We make battery toys, with our own toolroom, moulding hall and hand-assembly lines, and sell through general retailers. For the autumn range we need a toy car that turns itself into a dinosaur and back.

1. Play. Once switched on, it drives, rises into a dinosaur, roars with lights and folds again, over and over, without a child's help. A full cycle takes at most 18 s and each change of form at most 6 s.
2. Floor. It runs on smooth indoor floors at 0.2 m/s or more with fresh cells. When it meets a wall or a chair leg, it gets away by itself.
3. Size. As a car, at most 250 mm long, 120 mm wide and 115 mm high. As a dinosaur, at least 140 and at most 180 mm high, within the same length and width, for the display box.
4. Mass. At most 500 g with cells.
5. Power. Three AA cells (IEC LR6, 14.5 x 50.5 mm), 4.5 V, a mean draw of 1.5 W, and 4 hours of play on one set.
6. Rough hands. Children will hold or force the legs, jaw and tail at any moment of the cycle, and block the toy. Nothing may break, and a child must be able to set it right by hand.
7. Safety. EN 71-1, EN 62115 and ASTM F963, from three years. The cells are reached only with a tool, and the fastener stays with its cover. A cell put in the wrong way round must do no harm.
8. Volume and cost. 200,000 a year. Ex-works cost at most US$4.20 without cells, with tooling written off over two years.

Choice of processes and suppliers is open, including what we make ourselves.

The designer's answer:

**What has to be lifted**

I assume 400 g with cells (3.9 N), centred some 50 mm ahead of the rear axle. That is 3.9 x 50 = 195 N mm to lift about that axle. The other cases are a blocked toy and a limb forced by hand.

**How a low car stands up**

1. **The whole body rears on its side panels.** The panels are legs that hinge at the hips and carry the front wheels. They swing down 57° and lift the body 44° about the rear axle. The height goes from 99 to 158 mm. The alternative is a neck on a level body. Hinged 55 mm up, with the snout 97 mm ahead, it must swing some 66° to reach 140 mm, and the legs would be mere decoration. The rear wheels run free, so the wheelbase can close from 125 to 95 mm.

2. **A crank moves the legs by half turns.** Its throw is 10 mm and the hip lever's radius 21 mm, so half a turn gives the 57°. Both ends of the stroke are dead centres, so a standing dinosaur puts almost no torque on the gears. At the start the front wheels carry 195 / 125 = 1.6 N, 93 mm ahead of the hips: 145 N mm for both legs. The crank sees about half of that; with friction and slanting rods I allow 100 N mm.

**One motor, one direction**

3. **A single 130 motor does everything.** Separate motors with limit switches and a reversing circuit would also work, but the cost aim rules them out. At about 0.8 mN m and 4,000 rpm, through 606:1 at some 30% efficiency, the crank gets 0.8 x 606 x 0.3 = 145 N mm against 100.

4. **A toothed timer makes the pauses.** A crank always in gear would leave the car hardly any time on the floor. So a sector wheel with two runs of seven teeth turns the crank half a turn at a time, and its rim locks the crank in between. It turns at 985:1, once in 985 / 4,000 min = 14.8 s. Each change takes 114.5° of that, or 4.7 s.

5. **A worm is meant to hold the pose without power.** Its lead angle is 5.7°, below a friction angle of about 8.5° for plastic on plastic. Grease lowers the latter, so holding halfway through a change has to be tested; at either end the timer's rim locks the crank.

6. **The slow gears are coarser.** With the clutch at its greased limit of 150 N mm at the crank, the idler's pinion carries 150 / 1.85 / 3.5 = 23 N. At module 0.7 and 2.8 mm of face that is 23 / (2.8 x 0.7 x 0.3) = 39 MPa. Module 0.5 would double it. A dry clutch holds up to 240 N mm, which makes 63 MPa. That is too much for moist PA6, so the idler has 30% glass fibre and stands some 100 MPa moist. Every mesh pairs acetal with PA6, which wear less together than alike.

**Getting away from a wall**

7. **The drive wheels sit in a turret that can swivel without end.** A bumper switch and steering would need electronics and a reversing motor. Here an upright shaft drives the wheels through the turret's hollow neck, so a blocked toy turns its own turret. The car stands on rear wheels and turret; the front wheels hang 4.3 mm clear. At 14.4:1 a 19 mm wheel gives 4,000 / 14.4 x π x 19 / 60 = 276 mm/s.

8. **The two wheels differ.** One has a rubber tyre, the other is bare acetal. The turret carries 195 / 77 = 2.5 N, half on each wheel. At a friction of about 0.25 the hard wheel skids at 0.3 N, so the toy runs straight until it needs about 0.6 N. Then the rubber wheel rolls the turret round. Its push F acts 12.1 mm out and adds 9.5 / 2 through the gears: 16.9 F, against an estimated 3.6 F of friction greased and 6.3 F dry.

**When a child holds on**

9. **A clutch protects the lifting gears.** Its wheel rides out of face teeth against a 25 N spring. It should let go at 0.15 N m at the crank greased and 0.24 dry, above the 0.1 needed and below the 0.29 of a stalled motor. These are estimates.

10. **Each hip has its own detents.** At dead centre a push on a leg cannot turn the gears, so the clutch cannot help. Four 45° teeth under a 30 N spring ride out at about 0.3 N m, or 0.3 / 0.126 = 2.4 N at the bumper.

11. **Jaw and tail follow the legs through links and O-rings that slip under a hand.** A stop in the jaw's ears brings a shut jaw back to within 7.5° of its step at the next fold. The arms hang free, and brackets on the legs pick them up. A cam on one crank nods the head.

**Cells, sound and leads**

12. **The cells lie across the chassis.** Between rear axle and turret ring there are about 53 mm. Lengthwise, a cell with its contacts needs 54 mm plus walls. The door hooks in by two tabs and closes with one captive M2.5 screw in a steel nut. Ribs beside each plus contact keep the flat end of a reversed cell off it.

13. **A slide switch feeds motor and board through a resettable fuse.** The board drives a 27 mm speaker and three LEDs. The head's LED sits in the body's nose, so no lead crosses a joint. Three plugs with different pole counts prevent mix-ups.

**Making it**

- Shells, legs, chassis, gearbox, road tyres and hubs: injection-moulded ABS, which leaves the mould coloured and glossy; only the hubs are then sprayed silver. Walls are mostly 1.3 to 1.5 mm, with draft. Body and gearbox split on the middle plane, so crosswise bearings and bosses draw straight out; slides form the body's lower seam and its upright screw holes.
- Gears, cranks, levers and turret: moulded acetal or PA6, the idler's with 30% glass fibre. Drive tyre: moulded TPE, stretched over keys.
- Shafts and pins: C10C wire, cut and chamfered on the header. Road-wheel axles: headed. All nickel plated.
- Contacts: stamped steel strip. Springs: coiled wire.
- Bought: motor, switch, speaker, LEDs, O-rings, plugs, E-ring, door hardware and 39 tapping screws.
- Two halves meet at one close round fit and one slot; other sockets have 0.5 mm of play, so uneven shrinkage cannot jam them.

**Putting it together**

1. Build turret, lay shaft, motor and clutch as units.
2. Screw the right crank to the crank shaft through the right gearbox half. Lay in the units and the timer, dot to dot. Grease and close.
3. Add the left crank, links, rods, hip shafts, springs and levers.
4. Screw an arm to each body half. Lay tail lever, rear lens and these works in the right one.
5. Press the contacts into the chassis and heat-stake door nut and switch; add speaker and board.
6. Screw the open body on the chassis, plug in and try the toy. Then close the left half.
7. Add jaw, head, rear body, tail, spoiler and rear wheels.
8. Screw on the legs, then cement the thigh lenses over the hip screws. Add cells and door.

For service, the cells need one screw. Reaching the hip screws means breaking a cemented lens; I accept that at this price.

**Check against the brief**

- Cycle and change: met on paper with fresh cells, 14.8 s of 18 and 4.7 s of 6 at 4,000 rpm. If speed follows voltage, the cycle passes 18 s below some 3.7 V, so a faster motor or less reduction has to be worked out; to be tested as the cells run down.
- Roar: not met yet. Nothing tells the sound chip when the toy stands; it needs a contact on the timer, which isn't in the model.
- Speed: met on paper with fresh cells, 0.28 m/s against 0.2. The turret is down for only about 6 s of each cycle.
- Getting away: to be tested. The turret may leave in any direction.
- Size: met. Car 218 x 105 x 99 mm, within 250 x 120 x 115; dinosaur 221 x 105 x 158 mm, or some 162 mm high as the head nods on the way up, within 140 to 180.
- Mass: estimated at 400 g, to be weighed.
- Power: to be tested. Motor, speaker and LEDs together draw 0.25 + 0.09 + 0.03 = 0.37 A, or 1.7 W; the mean depends on how long it roars. The 1.5 W allow 0.33 A, so the sound chip must be set to use the speaker for at most some 59% of the time. Four hours at 0.37 A take 1.5 Ah.
- Rough hands: not met yet, and to be tested. The idler's teeth stand a dry clutch, but the other gears aren't worked out for one, so the grease matters. Before release they must be, above all the acetal one that the idler drives, which takes the same force, or a child who holds the legs could strip their teeth. The model doesn't have them sized for it yet. Whether the idler's fibres wear its acetal partners and its ABS bearing, or make the clutch let go later, has to be tested. A forced leg or tail is set back by hand.
- Safety: tool-only door, captive screw and reversed-cell ribs are in the design. The standards are to be tested.
- Volume: not shown. Mould cavities, machine hours and assembly time for 200,000 a year are to be worked out.
- Cost: not costed. Parts, labour and tooling over 400,000 toys must be added up against US$4.20 before release. One motor, no sensors beyond the timer contact still to be added, plain bores for bearings and ABS throughout the shell serve it.

design.py (build123d, millimetres) builds the pieces and their assembly, and ends with product, the parts list, where each made piece names the folder of its shop programs. Its other words: bodies: what moves as one, the first standing still; joins: how the copies of a body hold; joints: a tree, each at 0 in the pose drawn; stops: copies that meet at the end of a range; loops: pins that close a linkage; couples: gears, screws, belts and cables; followers: pushed along until they touch; rolls: how it runs on the floor; cables: drawn only; order: each copy with the way it comes from, and how far; show: about six seconds of the product at work; set: formed after fitting; along: threaded on before the wire is fixed; pushed: stays until it is moved on; yearly: how many are made in a year; spec: the ratings, loads, sizes and flows of such a product; turn: leaves its place by turning; drives: what moves each axis. Part 1 of 4:

FILE: design.py
"""Transforming dinosaur car: a bump-and-go toy that rears up on its side panels into a T-rex.

Sizes are given in the car form: x forward from the rear axle, y to the left, z up from the floor.
Pieces that leave their mould sideways are drawn lying: x forward, y up, z outward from the middle.
"""

import math
from functools import cache

from build123d import *


# Mouldings
WALL = 1.5
DRAFT = 1.0
RIB_DRAFT = 0.6
SHUT_DRAFT = 3.5  # on the edges of a notch, where the mould's halves shut on each other
CORNER_R, ROOT_R = 0.7, 0.4  # inside corners between walls; at the root of a rib or boss
PLAY, SNUG = 0.25, 0.15  # round a moulded peg; in the joints that carry the legs, arms and turret
PRESS, LIGHT_PRESS = 0.05, 0.03  # a knurled steel shaft in acetal or nylon; in ABS
SCREW, PILOT, CLEAR, WELL, BOSS = 2.3, 1.84, 2.5, 5.2, 5.0  # tapping screws and their holes
SPIGOT_D, SPIGOT_L, SPIGOT_PLAY = 4.6, 1.0, 0.05  # the screw bosses of a right half enter those of the left
SLOT_PLAY, FREE_PLAY = 0.8, 0.5  # one round socket locates two halves and one slot clocks them; all other sockets are free

# Axes
WHEEL_D, TYRE_W, TYRE_IN = 45.0, 17.5, 32.6
REAR_AXLE = (0.0, WHEEL_D / 2)
REARING, TIPPING = 44.0, 20.0  # the body's slope as a dinosaur; how much further it tips before its skirt meets the floor
HIP, LEG_SWING = (32.0, 44.0), 57.0
FRONT_AXLE = (125.2, 26.8)  # 4 mm clear of the floor while the turret drives
SHOULDER, ARM_SWING = (81.0, 35.0), 35.0
NECK_PIVOT, HEAD_TILT = (73.0, 55.0), 21.0
JAW_PIVOT, JAW_SLOPE, JAW_SWING = (111.0, 47.5), -50.0, 42.5
TAIL_PIVOT, TAIL_SWING = (-6.0, 81.0), 64.0
TURRET_X = 77.0

# Widths from the middle
BODY_SIDE, CHEST_SIDE, NOSE_SIDE, LEDGE_SIDE, TOWER_SIDE = 28.6, 23.0, 17.5, 33.0, 8.0
ARM_IN, ARM_OUT = 24.2, 29.4
LEG_IN, KNEE_FACE, LENS_SEAT, THIGH_FACE = 32.0, 45.5, 46.0, 51.2


def tan(degrees):
    return math.tan(math.radians(degrees))


def polar(at, radius, degrees):
    return (at[0] + radius * math.cos(math.radians(degrees)), at[1] + radius * math.sin(math.radians(degrees)))


def bearing(a, b):
    return math.degrees(math.atan2(b[1] - a[1], b[0] - a[0]))


def both(half):
    """A plan that is symmetric about the x axis, from its left half."""
    return [*half, *((p[0], -p[1], *p[2:]) for p in reversed(half) if p[1])]


def rect(x0, x1, y0, y1, r=0):
    return [(x0, y0, r), (x1, y0, r), (x1, y1, r), (x0, y1, r)]


def soft(points, r):
    """The same corners, rounded by r where they name no radius of their own."""
    return [p if len(p) > 2 else (*p, r) for p in points]


def shrunk(points, inset):
    """Corners (x, y, radius) of the polygon that lies inset inside the given one."""
    at = [Vector(p[0], p[1]) for p in points]
    hand = math.copysign(1, sum(a.cross(b).Z for a, b in zip(at, at[1:] + at[:1])))
    out = []
    for k, p in enumerate(at):
        u, v = (p - at[k - 1]).normalized(), (at[(k + 1) % len(at)] - p).normalized()
        q = p + Vector(-u.Y - v.Y, u.X + v.X) * (hand * inset / (1 + u.dot(v)))
        r = points[k][2] if len(points[k]) > 2 else 0
        out.append((q.X, q.Y, r and max(r - inset * math.copysign(1, hand * u.cross(v).Z), 0.2)))
    return out


def outline(points, z=0.0, inset=0.0):
    """Sketch of a polygon with rounded corners (x, y, radius), at height z."""
    corners = shrunk(points, inset)
    at, ends = [Vector(x, y, z) for x, y, _ in corners], []
    for k, p in enumerate(at):
        back, on = at[k - 1] - p, at[(k + 1) % len(at)] - p
        reach = min(corners[k][2] / tan(back.get_angle(on) / 2), 0.48 * back.length, 0.48 * on.length)
        ends.append((p + back.normalized() * reach, p + on.normalized() * reach, -back))
    edges = []
    for k, (a, b, way) in enumerate(ends):
        if corners[k][2]:
            edges.append(Edge.make_tangent_arc(a, way, b))
        edges.append(Edge.make_line(b, ends[(k + 1) % len(at)][0]))
    return Face(Wire(edges))


def flowing(points, z=0.0, inset=0.0):
    """Sketch of a smooth closed curve through the points, at height z."""
    at = [Vector(x, y, z) for x, y, _ in shrunk(points, inset)]
    ways = [(at[(k + 1) % len(at)] - at[k - 1]) / 2 for k in range(len(at))]
    return Face(Wire([Edge.make_bezier(at[k - 1], at[k - 1] + ways[k - 1] / 3, at[k] - ways[k] / 3, at[k]) for k in range(len(at))]))


def stack(rings, wall=0.0, sketch=outline):
    """Sections for a loft through rings (z, points); with a wall, those of the room inside, open at the first ring."""
    if not wall:
        return [sketch(points, z) for z, points in rings]
    up = math.copysign(1, rings[-1][0] - rings[0][0])
    drops = [0.5, *[0.45 * wall] * (len(rings) - 2), wall]
    insets = [1.1 * wall, *[1.05 * wall] * (len(rings) - 2), 0.6 * wall if len(rings) > 2 else wall]
    return [sketch(points, z - up * drop, inset) for (z, points), drop, inset in zip(rings, drops, insets)]


def lofted(sections, ruled=True):
    return Solid.make_loft([s.outer_wire() for s in sections], ruled)


def pad(points, z0, z1, draft=DRAFT, inset=0.0, edge=0.0):
    """A drafted prism that narrows from z0 to z1, where its edge may be bevelled."""
    lean, up = abs(z1 - z0) * tan(draft), math.copysign(1, z1 - z0)
    rings = [(z0, 0), (z1 - up * edge, lean), (z1, lean + edge)] if edge else [(z0, 0), (z1, lean)]
    return lofted([outline(points, z, inset + more) for z, more in rings])


def peg(at, d, z0, z1, draft=RIB_DRAFT, tip=0.0):
    """A round boss, peg or hole, d across at z0 and narrowing to z1; tip: its lead-in chamfer."""
    up, r = math.copysign(1, z1 - z0), d / 2 - abs(z1 - z0) * tan(draft)
    end = [(r, z1 - up * tip), (r - tip, z1)] if tip else [(r, z1)]
    return Solid.revolve(half_section([(0, z0), (d / 2, z0), *end, (0, z1)]), 360, Axis.Z).moved(Pos(*at))


def bore(at, d, z0, z1, draft=0.0, lead=0.3):
    """A hole d across at its mouth z0, where it has a lead-in."""
    up, r = math.copysign(1, z1 - z0), d / 2
    return Solid.revolve(half_section([(0, z0), (r + lead, z0), (r, z0 + up * lead), (r - abs(z1 - z0) * tan(draft), z1), (0, z1)]), 360, Axis.Z).moved(Pos(*at))


def slot(at, toward, d, z0, z1, draft=0.0, lead=0.3):
    """A bore that is drawn out toward the round one, so that it takes up the scatter of their distance."""
    rings = [(z0, lead), (z0 + math.copysign(lead, z1 - z0), 0), (z1, -abs(z1 - z0) * tan(draft))]
    hole = lofted([arm_sketch(d / 2 + more, SLOT_PLAY, d / 2 + more, z) for z, more in rings])
    return hole.moved(Pos(*at) * Rot(0, 0, bearing(at, toward)) * Pos(-SLOT_PLAY / 2, 0))


def edges_at(shape, z):
    """Its edges that lie level at that height."""
    return [e for e in shape.edges() if all(abs((e @ t).Z - z) < 1e-4 for t in (0, 0.4, 1))]


def pocket(points, z0, z1, draft=DRAFT, inset=0.0, r=CORNER_R):
    """A drafted room from its mouth z0 to its floor z1, with all its inside corners rounded."""
    least = r + 0.1 + abs(z1 - z0) * tan(draft)
    room = pad([(x, y, max(own, least)) for x, y, own in shrunk(points, inset)], z0, z1, draft)
    return room.fillet(r, edges_at(room, z1))


def boss(at, d, z0, z1, draft=RIB_DRAFT, r=ROOT_R):
    """A peg that stands on a wall's face at z0, with a rounded root."""
    sunk, top = z0 - math.copysign(0.3, z1 - z0), d / 2 - abs(z1 - z0) * tan(draft)
    return Solid.revolve(half_section([(0, sunk), (d / 2 + 2.2 * r, sunk), (d / 2 + 2.2 * r, z0), (d / 2, z0, r), (top, z1), (0, z1)]), 360, Axis.Z).moved(Pos(*at))


def pilot(at, z0, z1):
    """The hole in which a tapping screw forms its thread."""
    return bore(at, PILOT, z0, z1, RIB_DRAFT)


def rib(x0, x1, y0, y1, z0, z1, draft=RIB_DRAFT, r=ROOT_R):
    """A rib along y that stands on a wall's face at z0, with rounded roots, and narrows to x0 and x1 at z1."""
    sunk, lean = z0 - math.copysign(0.3, z1 - z0), abs(z1 - z0) * tan(draft)
    flanks = [[(x + way * (lean + 2.2 * r), sunk), (x + way * (lean + 2.2 * r), z0), (x + way * lean, z0, r), (x, z1)] for x, way in ((x0, -1), (x1, 1))]
    return across(flanks[0] + flanks[1][::-1], y0, y1)


def half_section(points):
    """Sketch (radius, z, corner radius) to revolve about z."""
    return Plane.XZ * outline(points)


def across(points, y0, y1):
    """A side profile (x, z), drawn out from y0 to y1."""
    return Solid.extrude(Plane.XZ * outline(points, -y0), (0, y1 - y0, 0))


def block(x0, x1, y0, y1, z0, z1):
    return Solid.make_box(x1 - x0, y1 - y0, z1 - z0, Plane((x0, y0, z0)))


def rod(a, b, d):
    return Solid.make_cylinder(d / 2, (Vector(b) - Vector(a)).length, Plane(a, z_dir=Vector(b) - Vector(a)))


def strip(a, b, width):
    """The plan of a narrow rib from a to b."""
    return [(*polar(at, width / 2, bearing(a, b) + turn), 0.4 * width) for at, turn in ((a, -90), (b, -90), (b, 90), (a, 90))]


def pair(*solids):
    """The solids and their mirror images on the other side."""
    return [s for solid in solids for s in (solid, solid.mirror(Plane.XZ))]


def other_hand(piece):
    """The left piece to a right one that is drawn lying."""
    with BuildPart() as part:
        add(piece)
        mirror(about=Plane.XY, mode=Mode.REPLACE)
    return part.part


# ---------------------------------------------------------------- Head
SKULL_ROOF = [(72, 86.4), (86, 86.4), (100, 84.6), (114, 80.6), (128, 74.6), (142, 67.2), (156, 57.9), (170, 46.4), (184, 33.0)]
ROOF_CROWN = 23.0  # radius across the roof at its ridge
COLLAR_X, COLLAR_DROP = 97.5, 2.4
CRANIUM = [
    (30, [(68, 27.4), (132, 27.4, 6), (137.6, 26.4, 1.5), (139, 18)]),
    (55, [(68, 26.5), (122, 26.4, 6), (135.4, 22.6, 1.5), (137, 15)]),
    (65, [(68, 23.8), (124.5, 21.2, 6), (134.8, 17.6, 1.5), (136, 11)]),
    (87, [(68, 15.0), (108, 13.5, 6), (127, 7.0, 1.5), (128, 3)]),
]
SNOUT = [
    (30, [(118, 0), (121, 20), (135, 25.2), (148, 22.6), (157, 17.8), (164, 11.6), (168.8, 5.4), (170.6, 0)]),
    (46, [(119, 0), (122, 19), (135, 23.6), (147.5, 20.9), (156, 16.2), (163, 10.2), (167.5, 4.6), (169.2, 0)]),
    (77, [(120, 0), (123, 8), (131, 10.6), (139, 8.6), (145, 5.9), (149, 3.6), (151.6, 1.7), (152.4, 0)]),
]
CHEEK = [
    (38, [(121, 20), (122, 26.9), (128, 27.5), (133, 26.9), (136.6, 24.6), (136.4, 20)]),
    (52, [(121.5, 19), (122.6, 26.3), (128, 27.0), (132, 26.0), (135.4, 23), (135.2, 19)]),
    (63, [(124, 17), (124.5, 21.2), (128, 20.4), (131, 18.8), (132.5, 17.4), (132.5, 16)]),
]
BLISTER = [
    (54, [(82, 24), (82.4, 26.3), (86, 26.42), (92, 26.38), (95.6, 26.2), (96, 24)]),
    (61.5, [(82.5, 22.5), (83, 24.6), (86, 25.6), (92, 25.4), (95, 24), (95.4, 22.5)]),
    (66, [(84, 21.5), (84.5, 22.4), (87, 22.6), (91, 22.5), (93, 22), (93.4, 21.5)]),
]
SKULL_PROFILE = [(76.8, 50), (84.5, 43), (93, 43), (105, 57.8), (120.3, 57), (133.3, 39.4), (137, 39.2), (149, 42, 40), (162.5, 39, 12), (166.5, 34.6), (175, 34.6), (175, 90), (94, 90), (85.6, 65), (82, 61.3)]
SKULL_WINDOW = both([(106.5, 13.2, 1), (123.5, 14.6, 2), (131, 8, 2)])
NECK_TOP, NECK_SIDE = 68.0, 15.0
NECK_SCREWS = [(100.0, 8.0), (100.0, -8.0)]
PALATE_Z, PALATE_WELL_TOP = 35.6, 45.0
PALATE_SCREWS = [(141.0, 0.0), (153.0, 0.0)]
GUM = [(86, 21.6), (118, 21.7, 20), (130, 23.4, 20), (146, 19.8, 25), (156.4, 14.6, 25), (164.8, 6.8, 8), (167.6, 0, 6)]
GUM_PROFILE = [(92, 40.5), (98, 40.5), (106, 52), (119, 52), (129, 34), (133.5, 34), (134, 30), (170, 30), (170, 40), (158, 43.5), (134, 44), (122, 58.5), (104, 58.5), (92.3, 46)]
FANGS = [(138, 19.7, -13, 2.2, 4.0), (144.6, 17.9, -17, 2.4, 3.6), (151.6, 14.6, -27, 7.0, 7.2), (159.4, 8.9, -43, 6.4, 7.0), (164.2, 2.6, -68, 3.4, 5.0)]  # x, y, heading, width, length
THROAT_R, THROAT_SIDE, THROAT_TOP, CHEST_FRONT = 23.2, 13.5, 39.5, 104.0
THROAT_FLANGE = (100.8, 102.0)  # behind the chest's wall
LED_D, MOUTH_LED_X, MOUTH_LEDS, HEAD_LED = 3.0, 120.5, [(8.4, 34.2), (-8.4, 34.2)], (112.0, 59.0)  # the head's: x, z


def under_roof(drop=0.0):
    """All that lies under the skull's roof, or under a surface drop below it."""
    sections = []
    for k, (x, z) in enumerate(SKULL_ROOF):
        a, b = SKULL_ROOF[max(k - 1, 0)], SKULL_ROOF[min(k + 1, len(SKULL_ROOF) - 1)]
        z -= drop * math.hypot(1, (b[1] - a[1]) / (b[0] - a[0]))
        eave = z - 30**2 / (2 * (ROOF_CROWN - drop))
        sides = Wire.make_polygon([(x, 30, eave), (x, 30, 5), (x, -30, 5), (x, -30, eave)], close=False)
        sections.append(Wire([Edge.make_bezier((x, -30, eave), (x, 0, 2 * z - eave), (x, 30, eave)), *sides.edges()]))
    return Solid.make_loft(sections)


def skull_form(wall=0.0):
    """Cranium and snout under the roof; with a wall, the room inside them."""
    cranium = lofted([outline(both(half), z - 0.2 * wall, 1.05 * wall) for z, half in CRANIUM])
    snout = lofted([flowing(both(half), z - 0.3 * wall, min(1.05 * wall, 1.0 if z > 70 else 2)) for z, half in SNOUT])
    collar = across([(60, 20), (COLLAR_X + wall - 3, 20), (COLLAR_X + wall, 90), (60, 90)], -35, 35) - under_roof(COLLAR_DROP + wall)
    return (cranium + snout & under_roof(wall)) - collar


@cache
def make_skull():
    bosses = [peg(at, BOSS - 0.4, NECK_TOP, 86, -RIB_DRAFT) for at in NECK_SCREWS] + [peg(at, BOSS - 0.4, PALATE_WELL_TOP, 75, -RIB_DRAFT) for at in PALATE_SCREWS]
    room = skull_form(WALL) - bosses
    with BuildPart() as part:
        add(skull_form())
        add(pair(lofted(stack(CHEEK)), lofted(stack(BLISTER))))
        add(room, mode=Mode.SUBTRACT)
        extrude(Plane.XZ * outline(SKULL_PROFILE), amount=35, both=True, mode=Mode.INTERSECT)
        add(pad(SKULL_WINDOW, 66, 86), mode=Mode.SUBTRACT)
        add([pilot(at, NECK_TOP, NECK_TOP + 7.2) for at in NECK_SCREWS], mode=Mode.SUBTRACT)
        add([pilot(at, PALATE_WELL_TOP, PALATE_WELL_TOP + 7.2) for at in PALATE_SCREWS], mode=Mode.SUBTRACT)
    return part.part


def make_skull_window():
    flange = pad(SKULL_WINDOW, 66, 86, inset=-1.6) & under_roof(WALL + 0.04)
    with BuildPart() as part:
        add(pad(SKULL_WINDOW, 66, 86, inset=0.1))
        add(under_roof(-0.1), mode=Mode.INTERSECT)
        add(flange)
        add(under_roof(WALL + 1.1), mode=Mode.SUBTRACT)
    return part.part


def fang(x, y, heading, width, length):
    """An upper tooth, hanging from the palate: a blade that ends in a blunt point."""
    rings = [(PALATE_Z + 0.5, width, 1.9), (PALATE_Z - 0.5 * length, 0.85 * width, 1.7), (PALATE_Z - length, 1.2, 1.0)]
    return lofted([outline(rect(-w / 2, w / 2, -t / 2, t / 2, 0.4), z) for z, w, t in rings]).moved(Pos(x, y) * Rot(0, 0, heading))


def make_upper_teeth():
    gum = both(GUM)
    hull = pad(gum, 60, PALATE_Z, 1.5) + (pad(gum, 60, 32, 1.5) & across([(120, 30), (129, 30), (134.5, 36.5), (120, 50)], -30, 30))
    with BuildPart() as part:
        add(hull)
        add(pocket(gum, 60, PALATE_Z + WALL, 1.5, 1.3), mode=Mode.SUBTRACT)
        add(pad(gum, 60, 30, 1.5, 1.3) & pad(rect(80, 134.6, -30, 30), 61, 29), mode=Mode.SUBTRACT)
        extrude(Plane.XZ * outline(GUM_PROFILE), amount=35, both=True, mode=Mode.INTERSECT)
        add(pair(*[fang(*row) for row in FANGS]))
        add([boss(at, WELL + 2.6, PALATE_Z + WALL, PALATE_WELL_TOP, DRAFT) for at in PALATE_SCREWS])
        add([peg(at, WELL, PALATE_Z, PALATE_WELL_TOP - WALL, DRAFT) for at in PALATE_SCREWS], mode=Mode.SUBTRACT)
        add([peg(at, CLEAR, PALATE_Z + 5, PALATE_WELL_TOP, 0) for at in PALATE_SCREWS], mode=Mode.SUBTRACT)
    return part.part


def throat_form(wall, x0):
    """A drum about the jaw's axis with a flat top and flat sides, drafted forward."""
    r, low = THROAT_R - wall, polar(JAW_PIVOT, THROAT_R - wall, -88)
    side = Wire([Edge.make_line((x0, 0, low[1] - (low[0] - x0) * tan(2)), (low[0], 0, low[1])),
                 Edge.make_three_point_arc(*[(x, 0, z) for x, z in (low, polar(JAW_PIVOT, r, -45), polar(JAW_PIVOT, r, 0))]),
                 *Wire.make_polygon([(JAW_PIVOT[0] + r, 0, JAW_PIVOT[1]), (x0, 0, JAW_PIVOT[1]), (x0, 0, low[1] - (low[0] - x0) * tan(2))], close=False).edges()])
    drum = Solid.extrude(Face(side).moved(Pos(0, -20, 0)), (0, 40, 0))
    return drum & Plane.YZ * pad(rect(-THROAT_SIDE, THROAT_SIDE, 15, THROAT_TOP, 1.6), CHEST_FRONT - 4, 140, inset=wall)


def make_throat():
    behind = THROAT_FLANGE[1]
    with BuildPart() as part:
        add(throat_form(0, behind))
        add(Plane.YZ * pad(rect(-THROAT_SIDE - 2, THROAT_SIDE + 2, 22.7, THROAT_TOP + 0.1, 1), *THROAT_FLANGE))
        add(throat_form(1.3, behind - 2) - [Plane.YZ * peg(at, LED_D + 2.2, MOUTH_LED_X, 135, -DRAFT) for at in MOUTH_LEDS], mode=Mode.SUBTRACT)
        add([Plane.YZ * peg(at, LED_D, MOUTH_LED_X, MOUTH_LED_X + 4.6, 0) for at in MOUTH_LEDS], mode=Mode.SUBTRACT)
        add(Plane.YZ * pad(rect(-6.3, 2.8, 37, 42), 120, 98, -SHUT_DRAFT), mode=Mode.SUBTRACT)  # for the jaw lever
    return part.part


# The jaw is drawn about its pivot, with its rim level.
EAR_R, JAW_RIM, JAW_FLOOR, JAW_SIDE = 8.5, -14.6, -28.2, 27.0
JAW_PLAN = [(-12, JAW_SIDE), (32, JAW_SIDE, 45), (47, 21.4, 28), (57, 10, 16), (60.2, 0, 14)]
CHIN_PLAN = [(-11, 26.2), (30, 26.0, 45), (45, 19.8, 28), (53.4, 9, 16), (56, 0, 14)]
JAW_PROFILE = [(-EAR_R, -EAR_R, 8), (4, -EAR_R - 0.4), (20.5, -29), (65, -29), (65, JAW_RIM), (26.9, JAW_RIM, 1), (9, EAR_R, 2), (-EAR_R, EAR_R, 8)]
JAW_BACK = 24.6  # the tray's rear wall
JAW_TEETH = [(32, 21.2), (37.5, 19.4), (46, 14.0), (52, 6.2)]
CHIN_DIMPLE, CHIN_DIMPLE_D = (51.6, 4.2), 2.6
TENON_W, TENON_IN, TENON_OUT = 3.6, 22.6, 25.3  # the jaw shaft's flats
# With the mouth shut, a rib in each ear meets a lug on the body's nose. A jaw that a hand has pushed out of step slips back there as the toy folds
JAW_STOP_Z, JAW_STOP_END, JAW_STOP_RIB = -2.5, 25.0, (9.0, 10.6)
JAW_STOP = [(4.0, JAW_STOP_Z, 0.5), (10.9, JAW_STOP_Z, 0.4), (8.5, 1.8, 0.8)]


def jaw_form(wall=0.0):
    rim, chin = both(JAW_PLAN), both(CHIN_PLAN)
    rings = [(chin, JAW_FLOOR + wall, 1.6 + 0.5 * wall), (chin, JAW_FLOOR + 2 + 0.4 * wall, wall), (rim, JAW_RIM, wall), (rim, 10 + wall, wall - 0.35)]
    return lofted([outline(*ring) for ring in rings])


def lower_tooth(x, y):
    """A rib on the jaw's wall that rises above the rim as a blunt peg."""
    rings = [(JAW_FLOOR, 2.2, -2.2, 6.6), (JAW_RIM - 2.4, 1.95, -1.7, 6.4), (JAW_RIM - 0.6, 1.9, -1.5, 1.7), (JAW_RIM + 2.4, 1.2, -0.6, 0.6)]  # z, thickness, inner and outer edge
    return lofted([outline(rect(-t / 2, t / 2, a, b, 0.45), z) for z, t, a, b in rings]).moved(Pos(x, y) * Rot(0, 0, -2 * (x - 26)))


def make_jaw():
    panel = both([(29, 18.4, 1), (42, 15, 8), (49.5, 6.5, 6)])
    rear_wall = pad(rect(JAW_BACK, JAW_BACK + 1.8, -30, 30), JAW_FLOOR - 1, JAW_RIM - 0.5)
    teeth = [tooth for x, y in JAW_TEETH for tooth in pair(lower_tooth(x, y))]
    room = jaw_form(WALL) - rear_wall - teeth - pad(panel, JAW_FLOOR, JAW_FLOOR + WALL + 1, 40, -2.2)
    ribs = [pad(rect(x0, x1, TENON_IN, JAW_SIDE - 0.8), -14, 5, RIB_DRAFT) for x0, x1 in ((-TENON_W / 2 - 1.5, -TENON_W / 2 + 0.13), (TENON_W / 2 - 0.13, TENON_W / 2 + 1.5))]
    stop = pad(rect(*JAW_STOP_RIB, CHEST_SIDE, JAW_SIDE - 0.8), JAW_RIM - 3, JAW_STOP_Z, RIB_DRAFT)
    with BuildPart() as part:
        add(jaw_form())
        add(room, mode=Mode.SUBTRACT)
        add(pad(rect(-20, JAW_BACK - 0.3, -23.2, 23.2), JAW_FLOOR - 1, JAW_FLOOR + 3), mode=Mode.SUBTRACT)
        add(pair(*ribs, stop))
        add(across(JAW_PROFILE, -35, 35) + pad(shrunk(both(JAW_PLAN), 2.2), JAW_RIM - 1, JAW_RIM + 3).split(Plane.YZ.offset(JAW_BACK + 4)), mode=Mode.INTERSECT)
        add([pad(panel, JAW_FLOOR, JAW_FLOOR + 1, 60, -1), *pair(peg(CHIN_DIMPLE, CHIN_DIMPLE_D, JAW_FLOOR, JAW_FLOOR + 0.4, 30))], mode=Mode.SUBTRACT)
    return part.part


# ---------------------------------------------------------------- Legs and arms, drawn lying
THIGH = [
    (LEG_IN, soft([(20.2, 41, 8), (24, 32.8), (41, 28), (61, 34.5), (69, 46, 12), (66.5, 59, 12), (46, 72), (27.5, 72), (21.5, 62.5)], 2.5)),
    (43.6, soft([(21.7, 42.2), (26, 34.8), (41.9, 30.5), (60.6, 37), (67.3, 47.3, 12), (64.7, 58.2, 12), (46.7, 69.6), (30.5, 67.1), (23.4, 62.6)], 2.5)),
    (THIGH_FACE, soft([(23.4, 43.6), (27.1, 39.4), (34.5, 37.5), (60.4, 41.6), (62.3, 49.3, 12), (61.9, 58, 2), (47.5, 62.7), (35.7, 65.1), (25.6, 62.3)], 2.5)),
]
THIGH_BAND, BAND_FACE = [(37, 20), (80, 20), (80, 63.5), (60, 63.5), (47, 76), (44.5, 62)], 44.0  # the raised band round the thigh's front
THIGH_RIBS, THIGH_STUD = [((42.5, 34.4), (58.5, 39.2)), ((46, 33.9), (59, 37.9)), ((35.2, 66.6), (33.6, 65.0))], (35.6, 68.0)
THIGH_LENS = soft([(27.4, 42.9), (35, 40.1), (58.5, 44), (59.7, 56.4), (37.1, 62.7), (29, 60.5)], 1.0)
LENS_RIBS = [37.1, 42.8, 48.4, 54.0]
LENS_FLAT = [(33.1, 40.8, 3), (39.2, 40.8, 3)]  # its lowest corner is cut off, so that the gate stands clear of the recess
LENS_LEAD = 0.45  # a lead-in round its rim
HAUNCH, HAUNCH_FACE = soft([(27, 68), (34.4, 79.6), (46.5, 83), (54, 84.6), (57.2, 74.8), (63, 64.5), (56, 56), (32, 58)], 1.5), 36.4
SIDE_WINDOW = soft([(48.2, 81.4), (52.4, 82.3), (55.2, 74.3), (59.6, 66.6), (55.8, 65.8), (50.6, 74.6)], 0.5)
WAIST, WAIST_FACE = [(55, 38), (68, 30, 3), (90, 30), (92, 53), (81, 61, 25), (68.5, 63.2, 20), (56, 60)], 41.2
INNER_FIN = [(58, 52), (60, 63.6), (73, 66.4, 40), (85, 66, 30), (95, 62.4, 15), (102, 55.5), (95, 48)]
KNEE = [
    (LEG_IN, soft([(68.6, 27), (72.4, 22.6), (82, 19.4), (104, 13), (120, 45), (103, 55.6, 20), (87, 56, 40), (73.6, 54.6), (70, 49)], 3)),
    (43, soft([(70, 28.4), (73.2, 25.2), (82, 22.2), (103, 16), (118, 44), (102.4, 54, 20), (87, 54.4, 40), (74.6, 53), (71.6, 48.4)], 3)),
    (KNEE_FACE, soft([(72.4, 29.4), (74.8, 27), (82.6, 24), (102, 18.6), (115, 43), (101.4, 51.8, 20), (87, 52.4, 40), (76.4, 51.2), (73.8, 47.4)], 3)),
]
KNEE_DISC, DISC_RADII, DISC_PEGS = (88.3, 37.0), (12.3, 13.8), [(86.0, 45.5), (79.5, 37.0)]
FENDER = [
    (20, [(82, 50), (98, 59), (112, 62.6), (124, 62), (137, 57), (149, 50.5), (159.2, 45), (163.4, 38.2), (159.6, 33.2), (145, 31), (120, 30), (96, 36)]),
    (30, [(83, 50), (98.5, 58.4), (112, 62), (124, 61.3), (136, 56), (147, 49.4), (157, 43.6), (161, 37.8), (157.6, 33.6), (144, 31.6), (120, 31), (97, 37)]),
    (39, [(88, 50), (100, 57), (112, 60.8), (123.5, 60.2), (134.5, 55), (144, 49), (152.6, 43.2), (156.4, 38), (153.2, 34.6), (142, 33), (120, 32), (99, 38)]),
    (44, [(96, 48.5), (104, 54.4), (113, 57.4), (123, 57.2), (132.5, 53.4), (140.5, 48.4), (146.6, 43), (149.4, 39), (147, 36.6), (139, 35), (120, 34), (103, 40)]),
    (46, [(104, 47), (109, 50.4), (115, 52.6), (122.5, 52.8), (130, 50.4), (136, 47), (140.6, 43), (142.6, 40.4), (141, 38.6), (135, 37.4), (121, 37), (108, 42)]),
]
BUMPER = [(20, rect(143, 158.4, 20, 37, 1)), (30, rect(143.4, 156.6, 20.4, 36.6, 1)), (38, rect(143.8, 153.2, 20.8, 36.2, 1)), (42.5, rect(144.2, 149.8, 21.2, 35.8, 1))]
SPLITTER = [(20, rect(144, 162, 19, 22.8, 1.6)), (31, rect(144.3, 160, 19.2, 22.4, 1.4)), (39, rect(144.6, 155.2, 19.4, 22.1, 1.1)), (43.6, rect(144.9, 150.4, 19.7, 21.9, 0.9))]
FENDER_FINS = [
    (38.4, soft([(106.4, 56), (111.4, 69.4), (117.6, 68.8), (119.4, 56)], 1.0)),
    (36.0, [(112, 56), (113, 68), (126, 65.4, 25), (135.5, 58.6, 10), (140, 51)]),
    (39.6, soft([(110, 56), (111, 62.8), (121, 63.4, 20), (129, 60.6), (129.6, 54)], 0.8)),
]
FIN_CORE = soft([(110.7, 62.9), (112.5, 67.8), (116.3, 67.4), (116.9, 62.9)], 0.5)
LEG_EDGE = [(10, LEG_IN), (132, LEG_IN, 50), (150, 27.8, 60), (170, 20)]  # the leg's inner edge in plan follows the snout
ARCH_R = WHEEL_D / 2 + 1.6
FENDER_SCREWS = [((110.3, 53.0), LEG_IN + 2.4), ((152.4, 38.8), 29.6)]  # place and seat
HIP_HEX, HIP_SOCKET, HIP_SEAT = 8.8, 31.7, LENS_SEAT - 2.1
HIP_WEBS = [(0, 36), (100, 24), (180, 24), (280, 24)]  # angle and reach
DETENT_FACE, DETENT_RISE, DETENT_RADII = HIP_SOCKET - 0.2, 0.8, (5.6, 8.5)  # a 45 degree tooth under each web sits in the hip lever
INNER_FENDER = [(71, 28, 2), (83, 20.5), (93, 16), (94, 5, 1.5), (104, 5, 1.5), (106, 10), (125, 7.5, 25), (140, 14, 15), (148, 21), (157.4, 21, 1), (157.4, 32.6), (162.2, 38.2, 4), (157.8, 45, 8), (147, 50, 40), (136, 55.8, 30), (123, 61.6, 20), (110, 61.6, 20), (98, 57.4), (75, 53, 3), (71.5, 48, 3)]
BRACKET, BRACKET_IN = soft([(94.6, 5.4), (102.4, 5.4), (101.4, 7), (94.6, 7.6)], 0.6), 25.0
LEAD_IN_END = 104.0  # so far the upper edge is bevelled to pass over the arm
AXLE_D = 2.5
BLADE = [(83.6, 44.6, 2), (85.6, 25, 8), (87, 15.6, 4), (110, 16.8, 20), (120.5, 22, 4.5), (119, 31.4, 4.5)]
BLADE_RIDGE = [(84.8, 42.4, 1), (87, 28, 6), (91, 22.5, 4), (108, 21.6, 16), (116.5, 24, 2.5), (116, 29.6, 2.5)]
BLADE_FACE = 52.3


def inside_leg_edge(shift=0.0):
    """All that lies toward the middle from the leg's inner edge, or from a surface shift further out."""
    return across([(10, 0), *[(p[0], p[1] + shift, *p[2:]) for p in LEG_EDGE], (170, 0)], -10, 100)


def leg_form(wall=0.0):
    """Thigh, waist, knee, fender and bumper as one body; with a wall, the room inside them."""
    plates = [pocket(points, LEG_IN - 1, face - wall, draft, wall) if wall else pad(points, LEG_IN, face, draft, edge=0.6) for points, face, draft in ((WAIST, WAIST_FACE, 2), (HAUNCH, HAUNCH_FACE, 3))]
    bodies = [lofted(stack(KNEE, wall)), lofted(stack(FENDER, wall, flowing), False), *plates]
    if wall:
        bodies.append(pad(HAUNCH, LEG_IN - 1, HAUNCH_FACE - wall, 3, wall) & pad(SIDE_WINDOW, LEG_IN - 2, HAUNCH_FACE, 3, -3))  # square, for the window's flange
        bodies.append(lofted([outline(rect(146, x - 1.8, 22.6, 38, 0.5), z, 0.03 * z - 0.6) for z, x in ((19, 158.4), (29.5, 156.6), (35.5, 153.9))]))
    else:
        bodies += [lofted(stack(BUMPER), False), lofted(stack(SPLITTER), False)]
    arch = peg(FRONT_AXLE, 2 * (ARCH_R + wall) + 0.6, 50, 18)
    return lofted(stack(THIGH, wall)).fuse(*bodies) - arch - pocket(THIGH_LENS, THIGH_FACE + 1, LENS_SEAT - wall, DRAFT, -wall, 0.6 + wall)


def hexagon(at, flats, turn=0.0):
    return [polar(at, flats / math.sqrt(3), turn + 60 * k) for k in range(6)]


def detents(r0, r1, play=0.0):
    """About the hip: the teeth by which the lever drives the leg; with play, their pockets."""
    foot, land, tip = DETENT_RISE + 0.2 + play, 0.2 + play, DETENT_FACE - DETENT_RISE
    profile = [(-foot - 0.15, THIGH_FACE), (-foot, DETENT_FACE), (-land, tip - play), (land, tip - play), (foot, DETENT_FACE), (foot + 0.15, THIGH_FACE)]
    tooth = lofted([Plane.YZ * outline(profile, r) for r in (r0, r1)]) & peg((0, 0), 2 * r1 - 0.5, tip - 1, THIGH_FACE, -RIB_DRAFT)
    return [tooth.rotate(Axis.Z, angle) for angle, _ in HIP_WEBS]


@cache
def make_right_leg():
    bosses = [peg(at, BOSS, seat, 48, -RIB_DRAFT) for at, seat in FENDER_SCREWS]
    hub, root = (peg(HIP, HIP_HEX + 4.6, HIP_SOCKET, top, -RIB_DRAFT) for top in (LENS_SEAT - 1, THIGH_FACE))
    webs = [pad(rect(0, reach, -0.55, 0.55), LEG_IN + 1, THIGH_FACE, -RIB_DRAFT).moved(Pos(*HIP) * Rot(0, 0, a)) for a, reach in HIP_WEBS]
    teeth = [tooth.moved(Pos(*HIP)) for tooth in detents(*DETENT_RADII)]
    room = leg_form(WALL) - bosses - webs - root - teeth
    with BuildPart() as part:
        add(leg_form())
        add(lofted([outline(THIGH[0][1], LEG_IN, -0.2), outline(THIGH[1][1], BAND_FACE, -0.7)]) & pad(THIGH_BAND, LEG_IN, THIGH_FACE))
        add([pad(INNER_FIN, LEG_IN, LEG_IN + 2.6, 3, edge=0.7), *[pad(points, LEG_IN - 2, face, 4, edge=0.5) for face, points in FENDER_FINS]])
        add([peg(THIGH_STUD, 4.4, 36, 42.6, 8), *[lofted(stack(THIGH)).moved(Pos(0, 0, 0.5)) & pad(strip(*ends, 0.9), 40, THIGH_FACE, RIB_DRAFT) for ends in THIGH_RIBS]])
        add(room, mode=Mode.SUBTRACT)
        add([inside_leg_edge(), pad(FIN_CORE, LEG_IN - 1, FENDER_FINS[0][0] - WALL)], mode=Mode.SUBTRACT)
        add([hub, *[tooth.split(Plane.XY.offset(LEG_IN + 1), Keep.BOTTOM) for tooth in teeth]])
        add(pad(hexagon(HIP, HIP_HEX + 0.06), HIP_SOCKET, HIP_SEAT - WALL, RIB_DRAFT), mode=Mode.SUBTRACT)
        add([peg(HIP, CLEAR, HIP_SEAT - 2, LENS_SEAT, 0), peg(HIP, WELL - 0.4, LENS_SEAT + 0.7, HIP_SEAT), *[peg(at, 2.5, KNEE_FACE - 2, KNEE_FACE + 1, 0) for at in DISC_PEGS]], mode=Mode.SUBTRACT)
        add([pilot(at, seat, seat + 6) for at, seat in FENDER_SCREWS], mode=Mode.SUBTRACT)
        add(pad(SIDE_WINDOW, HAUNCH_FACE + 0.2, HAUNCH_FACE - 2), mode=Mode.SUBTRACT)
    return part.part


def make_left_leg():
    return other_hand(make_right_leg())


@cache
def make_right_inner_fender():
    dish, dish_r, dish_floor = FRONT_AXLE, 18.0, LEG_IN + 3.4
    plate = inside_leg_edge(-0.02) - inside_leg_edge(-1.4)
    cup, hollow = peg(dish, 2 * dish_r + 0.8, LEG_IN - 3, dish_floor + 1.4, 4), peg(dish, 2 * dish_r - 1.6, LEG_IN - 5, dish_floor, 4)
    cup, hollow = cup.fillet(CORNER_R + 1.2, edges_at(cup, dish_floor + 1.4)), hollow.fillet(CORNER_R, edges_at(hollow, dish_floor))
    cup -= inside_leg_edge(-1)
    dished = plate + cup
    dished = dished.fillet(CORNER_R, new_edges(plate, cup, combined=dished))
    with BuildPart() as part:
        add([pad(INNER_FENDER, 15, dish_floor + 2, 0), peg(dish, 2 * dish_r + 2.6, 15, dish_floor + 2, 0)])
        add(dished, mode=Mode.INTERSECT)
        add(pad(rect(60, LEAD_IN_END, 46, 70), LEG_IN - 0.6, 20, -DRAFT) - pad(INNER_FENDER, LEG_IN - 0.6, LEG_IN - 1.6, 45), mode=Mode.SUBTRACT)
        add([peg(at, WELL + 2.2, seat - 5.5, seat, DRAFT) - inside_leg_edge(-1) for at, seat in FENDER_SCREWS])
        add([hollow, *[peg(at, WELL - 0.2, seat - 6, seat - 1.3, DRAFT) for at, seat in FENDER_SCREWS]], mode=Mode.SUBTRACT)
        add(rib(dish[0] - 0.55, dish[0] + 0.55, dish[1] + 2.2, dish[1] + dish_r - 0.6, dish_floor, LEG_IN - 0.2) & cup)
        add([peg(dish, 6.0, dish_floor + 1, TYRE_IN + 5.2), boss(dish, 6.0, dish_floor, LEG_IN - 0.4)])
        add(pad(BRACKET, LEG_IN - 0.5, BRACKET_IN, RIB_DRAFT))
        add([bore(dish, AXLE_D - LIGHT_PRESS, TYRE_IN + 5.2, LEG_IN - 1), *[peg(at, CLEAR, seat - 2, seat, 0) for at, seat in FENDER_SCREWS]], mode=Mode.SUBTRACT)
    return part.part


def make_left_inner_fender():
    return other_hand(make_right_inner_fender())


@cache
def make_right_thigh_lens():
    ceiling = THIGH_FACE - 0.4
    ribs = [rib(x - 0.5, x + 0.5, 35, 65, ceiling, LENS_SEAT + 1, 2) for x in LENS_RIBS]
    plan, widest = [THIGH_LENS[0], *LENS_FLAT, *THIGH_LENS[2:]], LENS_SEAT + 0.02 + LENS_LEAD
    with BuildPart() as part:
        add([pad(plan, widest, THIGH_FACE + 0.9, 2, 0.2, 0.6), pad(plan, widest, widest - LENS_LEAD, 45, 0.2)])
        add(pocket(plan, LENS_SEAT, ceiling, 2, 1.35) - ribs, mode=Mode.SUBTRACT)
        add([across([(x - 1.6, THIGH_FACE + 1), (x - 0.3, THIGH_FACE + 0.3), (x + 0.4, THIGH_FACE + 0.3), (x + 0.5, THIGH_FACE + 1)], 35, 65) for x in LENS_RIBS], mode=Mode.SUBTRACT)
    return part.part


def make_left_thigh_lens():
    return other_hand(make_right_thigh_lens())


@cache
def make_right_side_window():
    under = HAUNCH_FACE - WALL - 0.02
    with BuildPart() as part:
        extrude(outline(SIDE_WINDOW, under, 0.12), amount=WALL - 0.2, dir=(0, 0, 1))
        extrude(outline([(45.6, 80.4), (49, 81), (53.5, 74), (58, 66.4), (53.4, 65), (48, 74.2)], under), amount=1.0, dir=(0, 0, -1))  # flange
    return part.part


def make_left_side_window():
    return other_hand(make_right_side_window())


def oval(z, inset):
    return Face(Wire([Edge.make_ellipse(DISC_RADII[0] - inset, DISC_RADII[1] - inset)])).moved(Pos(*KNEE_DISC, z))


def blade_form(wall):
    seat = KNEE_FACE + 0.02 - wall
    disc = lofted([oval(seat, wall), oval(KNEE_FACE + 2 - wall, wall + 0.2), oval(KNEE_FACE + 2.7 - wall, wall + 1.4)])
    return disc + lofted([outline(BLADE, seat, wall), outline(BLADE, BLADE_FACE - 0.7 - 0.9 * wall, 0.3 + wall), outline(BLADE_RIDGE, BLADE_FACE - wall, 0.3 * wall)])


@cache
def make_right_knee_blade():
    with BuildPart() as part:
        add([blade_form(0), lofted([oval(KNEE_FACE + 2.6, 2.8), oval(KNEE_FACE + 3.2, 3.1)])])
        add(blade_form(1.2), mode=Mode.SUBTRACT)
        add(peg(FRONT_AXLE, 2 * ARCH_R, KNEE_FACE - 1, TYRE_IN + TYRE_W + 0.4, 5), mode=Mode.SUBTRACT)
        add([peg(at, 2.45, KNEE_FACE + 2, KNEE_FACE - 2.5, RIB_DRAFT, 0.3) for at in DISC_PEGS])
    return part.part


def make_left_knee_blade():
    return other_hand(make_right_knee_blade())


# The arm is drawn as it hangs, about its shoulder. Limbs: outline, ridge line, height above ARM_IN.
ARM_LIMBS = [
    ([(-6.8, 1), (-2.5, 7), (4, 4.6), (7.2, -3), (5.6, -10.5), (3.2, -15.8), (5.9, -22), (11, -29.5), (10.4, -33.6), (5.2, -33.2), (-1, -27), (-6.4, -20.5), (-9.3, -14.6), (-8, -7)],
     [(-1.2, 1.4), (-0.6, -5), (-3, -15.6), (1.6, -24), (7.6, -30.8)], ARM_OUT - ARM_IN),
    ([(7.2, -31), (10.5, -28.6), (15, -29), (17, -32.6), (15, -36.8), (10.4, -37.4), (7.8, -35)], [(10.8, -32.8), (13.4, -32.6)], 5.0),
    ([(7.6, -30.4), (13.5, -28.6), (20, -28.2), (24.6, -31.4), (26, -36.4), (23.6, -36.4), (20.6, -34.4), (15, -35.4), (9.4, -34.2)], [(10, -32), (16, -31.8), (21.6, -31.6), (24.7, -35.5)], 4.6),
    ([(11, -32), (16, -32.4), (19.4, -35.6), (21.2, -40), (19.8, -43.6), (17.8, -41.6), (15.8, -38.2), (12, -36.4)], [(13, -34), (17.4, -36.4), (19.4, -40), (19.5, -42.2)], 4.0),
    ([(8, -33), (12, -33), (14, -36.6), (13.6, -40), (12, -42.6), (10.2, -40.4), (8.6, -37)], [(10.2, -34.6), (11.6, -38), (11.9, -41.2)], 3.6),
]
ARM_SECTION = [(0, 0), (0.4, 0.05), (0.72, 0.22), (0.92, 0.48), (1, 0.76)]  # share of the height, and of the way to the ridge line
SHOULDER_STUD, ELBOW, WRIST = (-1.6, 2.4), (-4.6, -16.4), (6.4, -33.2)
ARM_PEG, ARM_PEG_END, ARM_STOP_R, ARM_STOP_AT, ARM_STOP_D = 6.4, 17.6, 10.5, -112.0, 4.4


def limb(points, ridge, height):
    """A half-round limb."""
    line = Wire.make_polygon(ridge, close=False)
    ways = [(Vector(p), line.closest_points(p)[0] - Vector(p)) for p in points]
    rings = [[p + d * inward + Vector(0, 0, ARM_IN + height * up) for p, d in ways] for up, inward in ARM_SECTION]
    return Solid.make_loft([Wire([Edge.make_spline(ring, periodic=True, parameters=list(range(len(ring) + 1)))]) for ring in rings])


@cache
def make_right_arm():
    hollow = [(-4.6, -4), (3.8, -4.5), (-0.2, -15), (6, -27.6), (4, -28.6), (-6, -15.5)]
    ridge = ARM_OUT + 0.2
    scales = [((-4, -1 - 1.5 * k), (3, -1.8 - 1.5 * k)) for k in range(8)] + [(at, polar(at, 6, 30)) for at in (polar(ELBOW, 4.6 + 1.6 * k, -60) for k in range(7))]
    with BuildPart() as part:
        add([limb(*row) for row in ARM_LIMBS])
        add([peg(SHOULDER_STUD, 3.0, ARM_OUT - 1.5, ridge, 4, 0.4), peg(ELBOW, 5.2, ARM_IN + 1, ridge, 4, 0.3), peg(WRIST, 5.2, ARM_IN, ARM_IN + 4.8, 4, 0.9)])
        add([rod((*a, ridge), (*b, ridge), 1.0) for a, b in scales], mode=Mode.SUBTRACT)
        add(pad(soft(hollow, 0.8), ARM_IN, ARM_IN + 3, 12), mode=Mode.SUBTRACT)
        add([peg((0, 0), ARM_PEG, ARM_IN + 0.5, ARM_PEG_END, RIB_DRAFT, 0.3), peg(polar((0, 0), ARM_STOP_R, ARM_STOP_AT), ARM_STOP_D, ARM_IN + 3.5, CHEST_SIDE - WALL, RIB_DRAFT, 0.3)])
        add(pilot((0, 0), ARM_PEG_END, ARM_OUT - 1.2), mode=Mode.SUBTRACT)
    return part.part


def make_left_arm():
    return other_hand(make_right_arm())


# ---------------------------------------------------------------- Road wheels, drawn about z from the tyre's inner side
HUB_D, SPOKES, RIVETS = 27.4, 7, 24
HUB_WINDOW = [(6.35, 11.7), (HUB_D / 2 - 1.95, TYRE_W - 2)]  # the inner and outer edge of the windows between the spokes: radius, z
HUB_FLAT = 0.35  # on its seat, so that the gate stands clear of the tyre
TREAD_BLOCKS, TREAD_RIBS = 32, 72
TYRE_BOSS, TYRE_GRIP = 5.4, 11.0  # where the boss that runs on the axle begins and ends

@cache
def make_tyre():
    r, mid, seat = WHEEL_D / 2, TYRE_W / 2, HUB_D / 2 + 0.05
    section = [(r - 2.3, 0), (r - 1.0, 0), (r - 0.4, mid - 2.3), (r - 0.35, mid), (r - 0.4, mid + 2.3), (r - 0.7, TYRE_W - 0.4, 1.8), (seat + 2, TYRE_W, 6), (seat + 0.1, TYRE_W - 0.4), (seat, TYRE_GRIP, CORNER_R),
               (0, TYRE_GRIP), (0, TYRE_BOSS), (2.8, TYRE_BOSS), (2.9, 9.6, CORNER_R), (seat + 1.3, 9.6, 1.4), (seat + 1.5, TYRE_W - 1.6, CORNER_R), (r - 2.7, TYRE_W - 1.9, 1.0)]
    lug = lofted([outline(rect(r - 1.2, r - drop, -w, w), z) for z, drop, w in ((mid - 2.1, 0.15, 0.5), (mid, 0, 0.6), (mid + 2.1, 0.15, 0.5))])
    with BuildPart() as part:
        revolve(half_section(section), Axis.Z)
        add([lug.rotate(Axis.Z, 360 * k / TREAD_RIBS) for k in range(TREAD_RIBS)])
        grooves = [lofted([outline(rect(r - depth, r + 1, -w, w), z) for z, depth, w in rows]) for rows in (((-0.1, 1.4, 0.95), (mid - 2.4, 1.15, 0.8)), ((TYRE_W, 1.6, 0.95), (mid + 2.4, 1.15, 0.8)))]
        add([g.rotate(Axis.Z, 360 * (k + 0.5 * row) / TREAD_BLOCKS) for row, g in enumerate(grooves) for k in range(TREAD_BLOCKS)], mode=Mode.SUBTRACT)
        add(bore((0, 0), AXLE_D + 0.26, TYRE_GRIP, TYRE_BOSS, RIB_DRAFT), mode=Mode.SUBTRACT)
    return part.part


@cache
def make_hub():
    r, face = HUB_D / 2, TYRE_W - 0.5
    rim = [(r, 11.0, CORNER_R), (r, 13.5), (r - 0.1, face, 0.5), (r - 1.9, face, 0.5), HUB_WINDOW[1], (r - 1.5, face - 2), (r - 1.4, 11.0)]
    centre = [(0, 15.4), (2.9, 14.0), (3.0, 11.0), (6.3, 11.0), HUB_WINDOW[0], (6.1, 13.9, 0.5), (4.3, 14.1), (4.1, 15.0), (2.6, 16.8, 4), (0.6, 17), (0, 17)]
    spoke = across([(5.5, 11.0), (5.5, 13.6), (9.5, 14.0), (r - 1.2, face - 0.8), (r - 1.2, face - 3.0), (9.8, 12.2), (6.6, 11.0)], -1.5, 1.5)
    with BuildPart() as part:
        revolve(half_section(rim), Axis.Z)
        revolve(half_section(centre), Axis.Z)
        add([spoke.rotate(Axis.Z, 360 * k / SPOKES) for k in range(SPOKES)])
        add([peg(polar((0, 0), 5.3, 360 * k / SPOKES), 1.5, 13.5, 14.7, 5, 0.3) for k in range(SPOKES)])
        add([peg(polar((0, 0), r - 1.0, 360 * (k + 0.5) / RIVETS), 1.3, face - 0.3, face + 0.5, 20) for k in range(RIVETS)])
        add(pair(block(-2.9, 2.9, 0.7, 1.1, 15, 18) - rod((0, 0, 10.8), (0, 2, 10.8), 11.7)), mode=Mode.SUBTRACT)  # lines across the cap
        add(pad(rect(r - HUB_FLAT, r + 1, -5, 5), 11.0, face, -RIB_DRAFT), mode=Mode.SUBTRACT)
    return part.part


# ---------------------------------------------------------------- Rear body, spoiler and tail
SKIRT_Z, DECK_Z, TROUGH_Z, TROUGH_SIDE = 58.6, 81.0, 78.2, 12.9
SKIRT = [
    (SKIRT_Z, both([(-42.2, 38, 1.5), (0, 38, 3), (4, 36.4, 3), (19.2, 35.6, 1)])),
    (69.4, both([(-39.2, 36.4, 1.5), (0.5, 36.2, 3), (4.5, 34.4, 3), (18.4, 33, 1)])),
    (72.2, both([(-38.4, 34, 1.5), (0.5, 33.8, 3), (4.5, 32.2, 3), (16.4, 30.4, 1)])),
]
DECK = [(SKIRT_Z, both([(-36, 31.4, 1), (26, 31.5, 3), (37.5, 31.1, 1)])), (71.6, both([(-35.6, 31, 1), (22, 31, 3), (36.4, 30.2, 1)])), (DECK_Z, both([(-34.6, 18, 1), (20, 18, 3), (31, 16, 1)]))]
SPINE = [(70.8, both([(10, 22), (35, 22, 2), (50, 15.4, 2)])), (DECK_Z + 0.6, both([(11, 16.6), (30, 16.2, 2), (45, 14.2, 2)]))]
PROW = [(70.8, both([(40, 5, 1), (60, 4.6, 2)])), (77.6, both([(41, 4.4, 1), (57.6, 3.8, 2)]))]
POD = [(70, soft([(-38.2, 14.6), (-38.2, 30.4), (-22, 30.6, 20), (-3, 29.4), (-3, 14.6)], 1.2)), (77.6, soft([(-37.6, 15.2), (-37.6, 29), (-24, 29, 20), (-15, 27.6), (-15, 15.2)], 1.2)), (80.6, soft([(-36.6, 16.0), (-36.6, 27), (-29, 27.2, 20), (-24, 26.2), (-24, 16.0)], 1.2))]
RAIL = soft([(3, TROUGH_SIDE + 0.1), (3, 16.4), (27, 15.6), (27, TROUGH_SIDE + 0.1)], 0.8)
SKIRT_STEP = [(-5, 33.5), (-3.2, 36.3), (-6, 36.6), (-2.9, 37.1), (-6.4, 37.5), (-3.6, 38.2), (-3.6, 39.5), (2.5, 39.5), (2.5, 33.5)]
STEP_LEDGES = [((-6.6, 61.1), (-2.9, 63.7), 37.0), ((-6.2, 66.6), (-3.2, 68.5), 36.2)]  # the step's two edges that face up: from, to (x, z), and where they begin in y
SPINE_DIMPLES = [((34.6, 18.2), (38.8, 17.1)), ((41.4, 16.3), (45.4, 15.2))]
DECK_SCREWS = [(34.0, 5.0), (34.0, -5.0), (-27.5, 5.0), (-27.5, -5.0)]
DECK_SEAT = 75.4
SPOILER_PEGS = [(-24.0, 15.0), (-24.0, -15.0)]
WING = [(0, -32, -21, 81.9), (12.9, -32, -21, 81.9), (13.0, -32, 1, 81.9), (18, -31, -3, 82.2), (25, -27.4, -8, 85.4), (40.4, -26, -8, 86.2)]  # y, trailing edge, leading edge, height
WING_UNDER = 0.88  # its flat underside lies so far below that height
FIN_PLACE, FIN_SIDES = Pos(0, 39.4, 85) * Rot(-4, 0, 0) * Pos(0, 0, -85), (-0.3, 1.7)  # it leans outward
FIN = [(-48.6, 99.2, 1.5), (-39.5, 85, 2), (-26, 84.6), (-6.6, 85.4, 1), (-9, 90), (-16, 98.8, 6)]


def rear_body_form(wall=0.0):
    trough = pad(rect(-14 - wall, 60, -TROUGH_SIDE - wall, TROUGH_SIDE + wall), 90, TROUGH_Z - wall)
    rails = [pad(rect(22, 60, -17.4, 17.4), 90, TROUGH_Z - wall)] if wall else []
    return lofted(stack(SKIRT, wall)).fuse(*[lofted(stack(rings, wall)) for rings in (DECK, SPINE, PROW)], *pair(lofted(stack(POD, wall)))) - [trough, *rails]


def make_rear_body():
    ledges = [across([a, b, (b[0], b[1] + 3), (a[0], b[1] + 3)], y, 40) for a, b, y in STEP_LEDGES]
    with BuildPart() as part:
        add(rear_body_form())
        add(pair((lofted([outline(points, z, -0.3) for z, points in SKIRT]) & pad(SKIRT_STEP, SKIRT_Z, 75, 0)) - ledges))
        add(rear_body_form(WALL), mode=Mode.SUBTRACT)
        add(pair(*[pad(strip(*ends, 1.8), DECK_Z + 1, 72) - lofted(stack(SPINE)).moved(Pos(0, 0, -0.7)) for ends in SPINE_DIMPLES]), mode=Mode.SUBTRACT)
        add(pair(pad(RAIL, DECK_Z - 0.5, 84.6, 4, edge=0.7)))
        add(across([(19.4, 50), (19.8, 64), (33.4, 70.9), (65, 70.9), (65, 50)], -45, 45), mode=Mode.SUBTRACT)
        add([peg(at, WELL + 2.4, TROUGH_Z - 0.5 if at[0] > 0 else DECK_Z - 0.5, DECK_SEAT, DRAFT) for at in DECK_SCREWS])
        add([peg(at, WELL - 0.2, DECK_Z + 1, DECK_SEAT + 1.2, DRAFT) for at in DECK_SCREWS], mode=Mode.SUBTRACT)
        add([peg(at, CLEAR, DECK_SEAT, DECK_SEAT + 2, 0) for at in DECK_SCREWS] + [peg(at, 3.0, DECK_Z - 3, DECK_Z + 1, 0) for at in SPOILER_PEGS], mode=Mode.SUBTRACT)
        add(pad(rect(-20.8, 11, -TROUGH_SIDE + 0.5, TROUGH_SIDE - 0.5, 1), 90, 74), mode=Mode.SUBTRACT)  # opening for the tail
        add(pad(rect(TAIL_PIVOT[0] - 1.3, TAIL_PIVOT[0] + 1.3, 10, 20), 83, 75), mode=Mode.SUBTRACT)  # way for the tail pin
    return part.part


def make_spoiler():
    def section(y, x0, x1, z):
        return Plane.XZ * outline([(x0, z - WING_UNDER), (x1, z - WING_UNDER), (x1 - 1.2, z + 0.7), (x0 + 0.6, z + 0.9)], -y)

    with BuildPart() as part:
        loft([section(*row) for row in WING[:2]], ruled=True)
        loft([section(WING[1][0], *WING[2][1:]), *[section(*row) for row in WING[3:]]], ruled=True)
        add(across(FIN, *FIN_SIDES).moved(FIN_PLACE))
        add(peg(SPOILER_PEGS[0], 2.95, DECK_Z + 0.5, DECK_Z - 2.8, RIB_DRAFT, 0.3))
        mirror(about=Plane.XZ)
    return part.part


# The tail is drawn about its pivot, lying forward.
TAIL_ROWS = [(-6, 12.1, 10.4), (3, 12.1, 13.8), (12, 12.1, 15.6), (36, 11.7, 16.2), (50, 10.8, 14.0), (66, 9.8, 10.0), (76, 9.0, 6.8), (79.5, 7.0, 5.4), (81.5, 4.4, 4.2)]  # x, half width, height
TAIL_PROFILE = [(-4.0, 20), (-3.6, -4.2, 3.5), (4.5, -3.4, 3.5), (9.9, 0.6, 1), (13, -1.2), (18, -2.2), (39.8, 0.6), (40.5, 0.8), (45.4, 1.4, 1), (49, 10, 1), (66, 6.2), (68.3, 4), (71.8, 1.3), (85, 1.0), (85, 20)]
EXHAUSTS, EXHAUST_D, EXHAUST_END, EXHAUST_Z, EXHAUST_FALL = [16.0, 23.4, 30.8], 6.6, 19.6, 11.2, 0.08
PIN_D, TAIL_EAR = 2.0, 8.6  # the ears that grip the pin reach in so far


def tail_form(wall=0.0):
    """A channel that is widest along the line of the exhaust stubs."""
    def section(x, y, z):
        waist = min(exhaust_z(x), z - 3.4)
        y, z = y - wall, z - wall
        half = [(-8 - wall, y + (0.3 if wall else -0.02 * (waist + 8))), (waist - 0.6 * wall, y + 0.05 * wall), (z - 0.9, y - 0.5, 1.6), (z, 0.5 * y, 6)]
        return Plane((x, 0, 0), x_dir=(0, 0, 1), z_dir=(1, 0, 0)) * outline(both(half))

    body = lofted([section(x - wall * (x > 70) - wall * (x < 0), y, z) for x, y, z in TAIL_ROWS])
    return body & pad(rect(-20, 81 - wall, -20, 20), -10, 20, 3)


def exhaust_z(x):
    return EXHAUST_Z - EXHAUST_FALL * x


def make_tail():
    stubs = [Plane.XZ * peg((x, exhaust_z(x)), EXHAUST_D, 11.2, EXHAUST_END, 0, 0.7) for x in EXHAUSTS]
    hollows = [pad(rect(x - 1.8, x + 1.8, 12.6, EXHAUST_END - 1.6, 0.5), exhaust_z(x) - 4, exhaust_z(x) + 1.5, 2) for x in EXHAUSTS]
    ears = pair(pad(rect(-2.6, 2.6, TAIL_EAR, 14), -6, 16, -RIB_DRAFT))
    with BuildPart() as part:
        add(tail_form())
        add(pair(*stubs))
        add([tail_form(1.45) - ears, *pair(*hollows)], mode=Mode.SUBTRACT)
        extrude(Plane.XZ * outline(TAIL_PROFILE), amount=20, both=True, mode=Mode.INTERSECT)
        add(rod((0, -15, 0), (0, 15, 0), PIN_D - LIGHT_PRESS), mode=Mode.SUBTRACT)
    return part.part


# ---------------------------------------------------------------- Drive layout
MODULE, SLOW_MODULE, SHIFT, BACKLASH = 0.5, 0.7, 0.3, 0.06
PINION_TEETH, LAY_TEETH, CROWN_TEETH, WORM_WHEEL_TEETH, CLUTCH_TEETH, TIMING_TEETH = 10, 36, 20, 24, 38, 30
SECTOR_TEETH, SECTOR_CUT, CRANK_TEETH = 26, 7, 16  # of the sector wheel's 26 teeth, two runs of 7 are cut; each turns the crank by half a turn
WORM_D, WORM_LENGTH = 5.0, 11.6
PINION_R = MODULE * PINION_TEETH / 2
LAY_Z, MOTOR_FACE, WORM_X = 35.0, 19.0, 40.8
MOTOR_Z = LAY_Z + MODULE * (PINION_TEETH + LAY_TEETH) / 2
WORM_WHEEL = (WORM_X, LAY_Z + (WORM_D + MODULE * WORM_WHEEL_TEETH) / 2)
IDLER = polar(WORM_WHEEL, MODULE * (PINION_TEETH + CLUTCH_TEETH) / 2, -18.5)
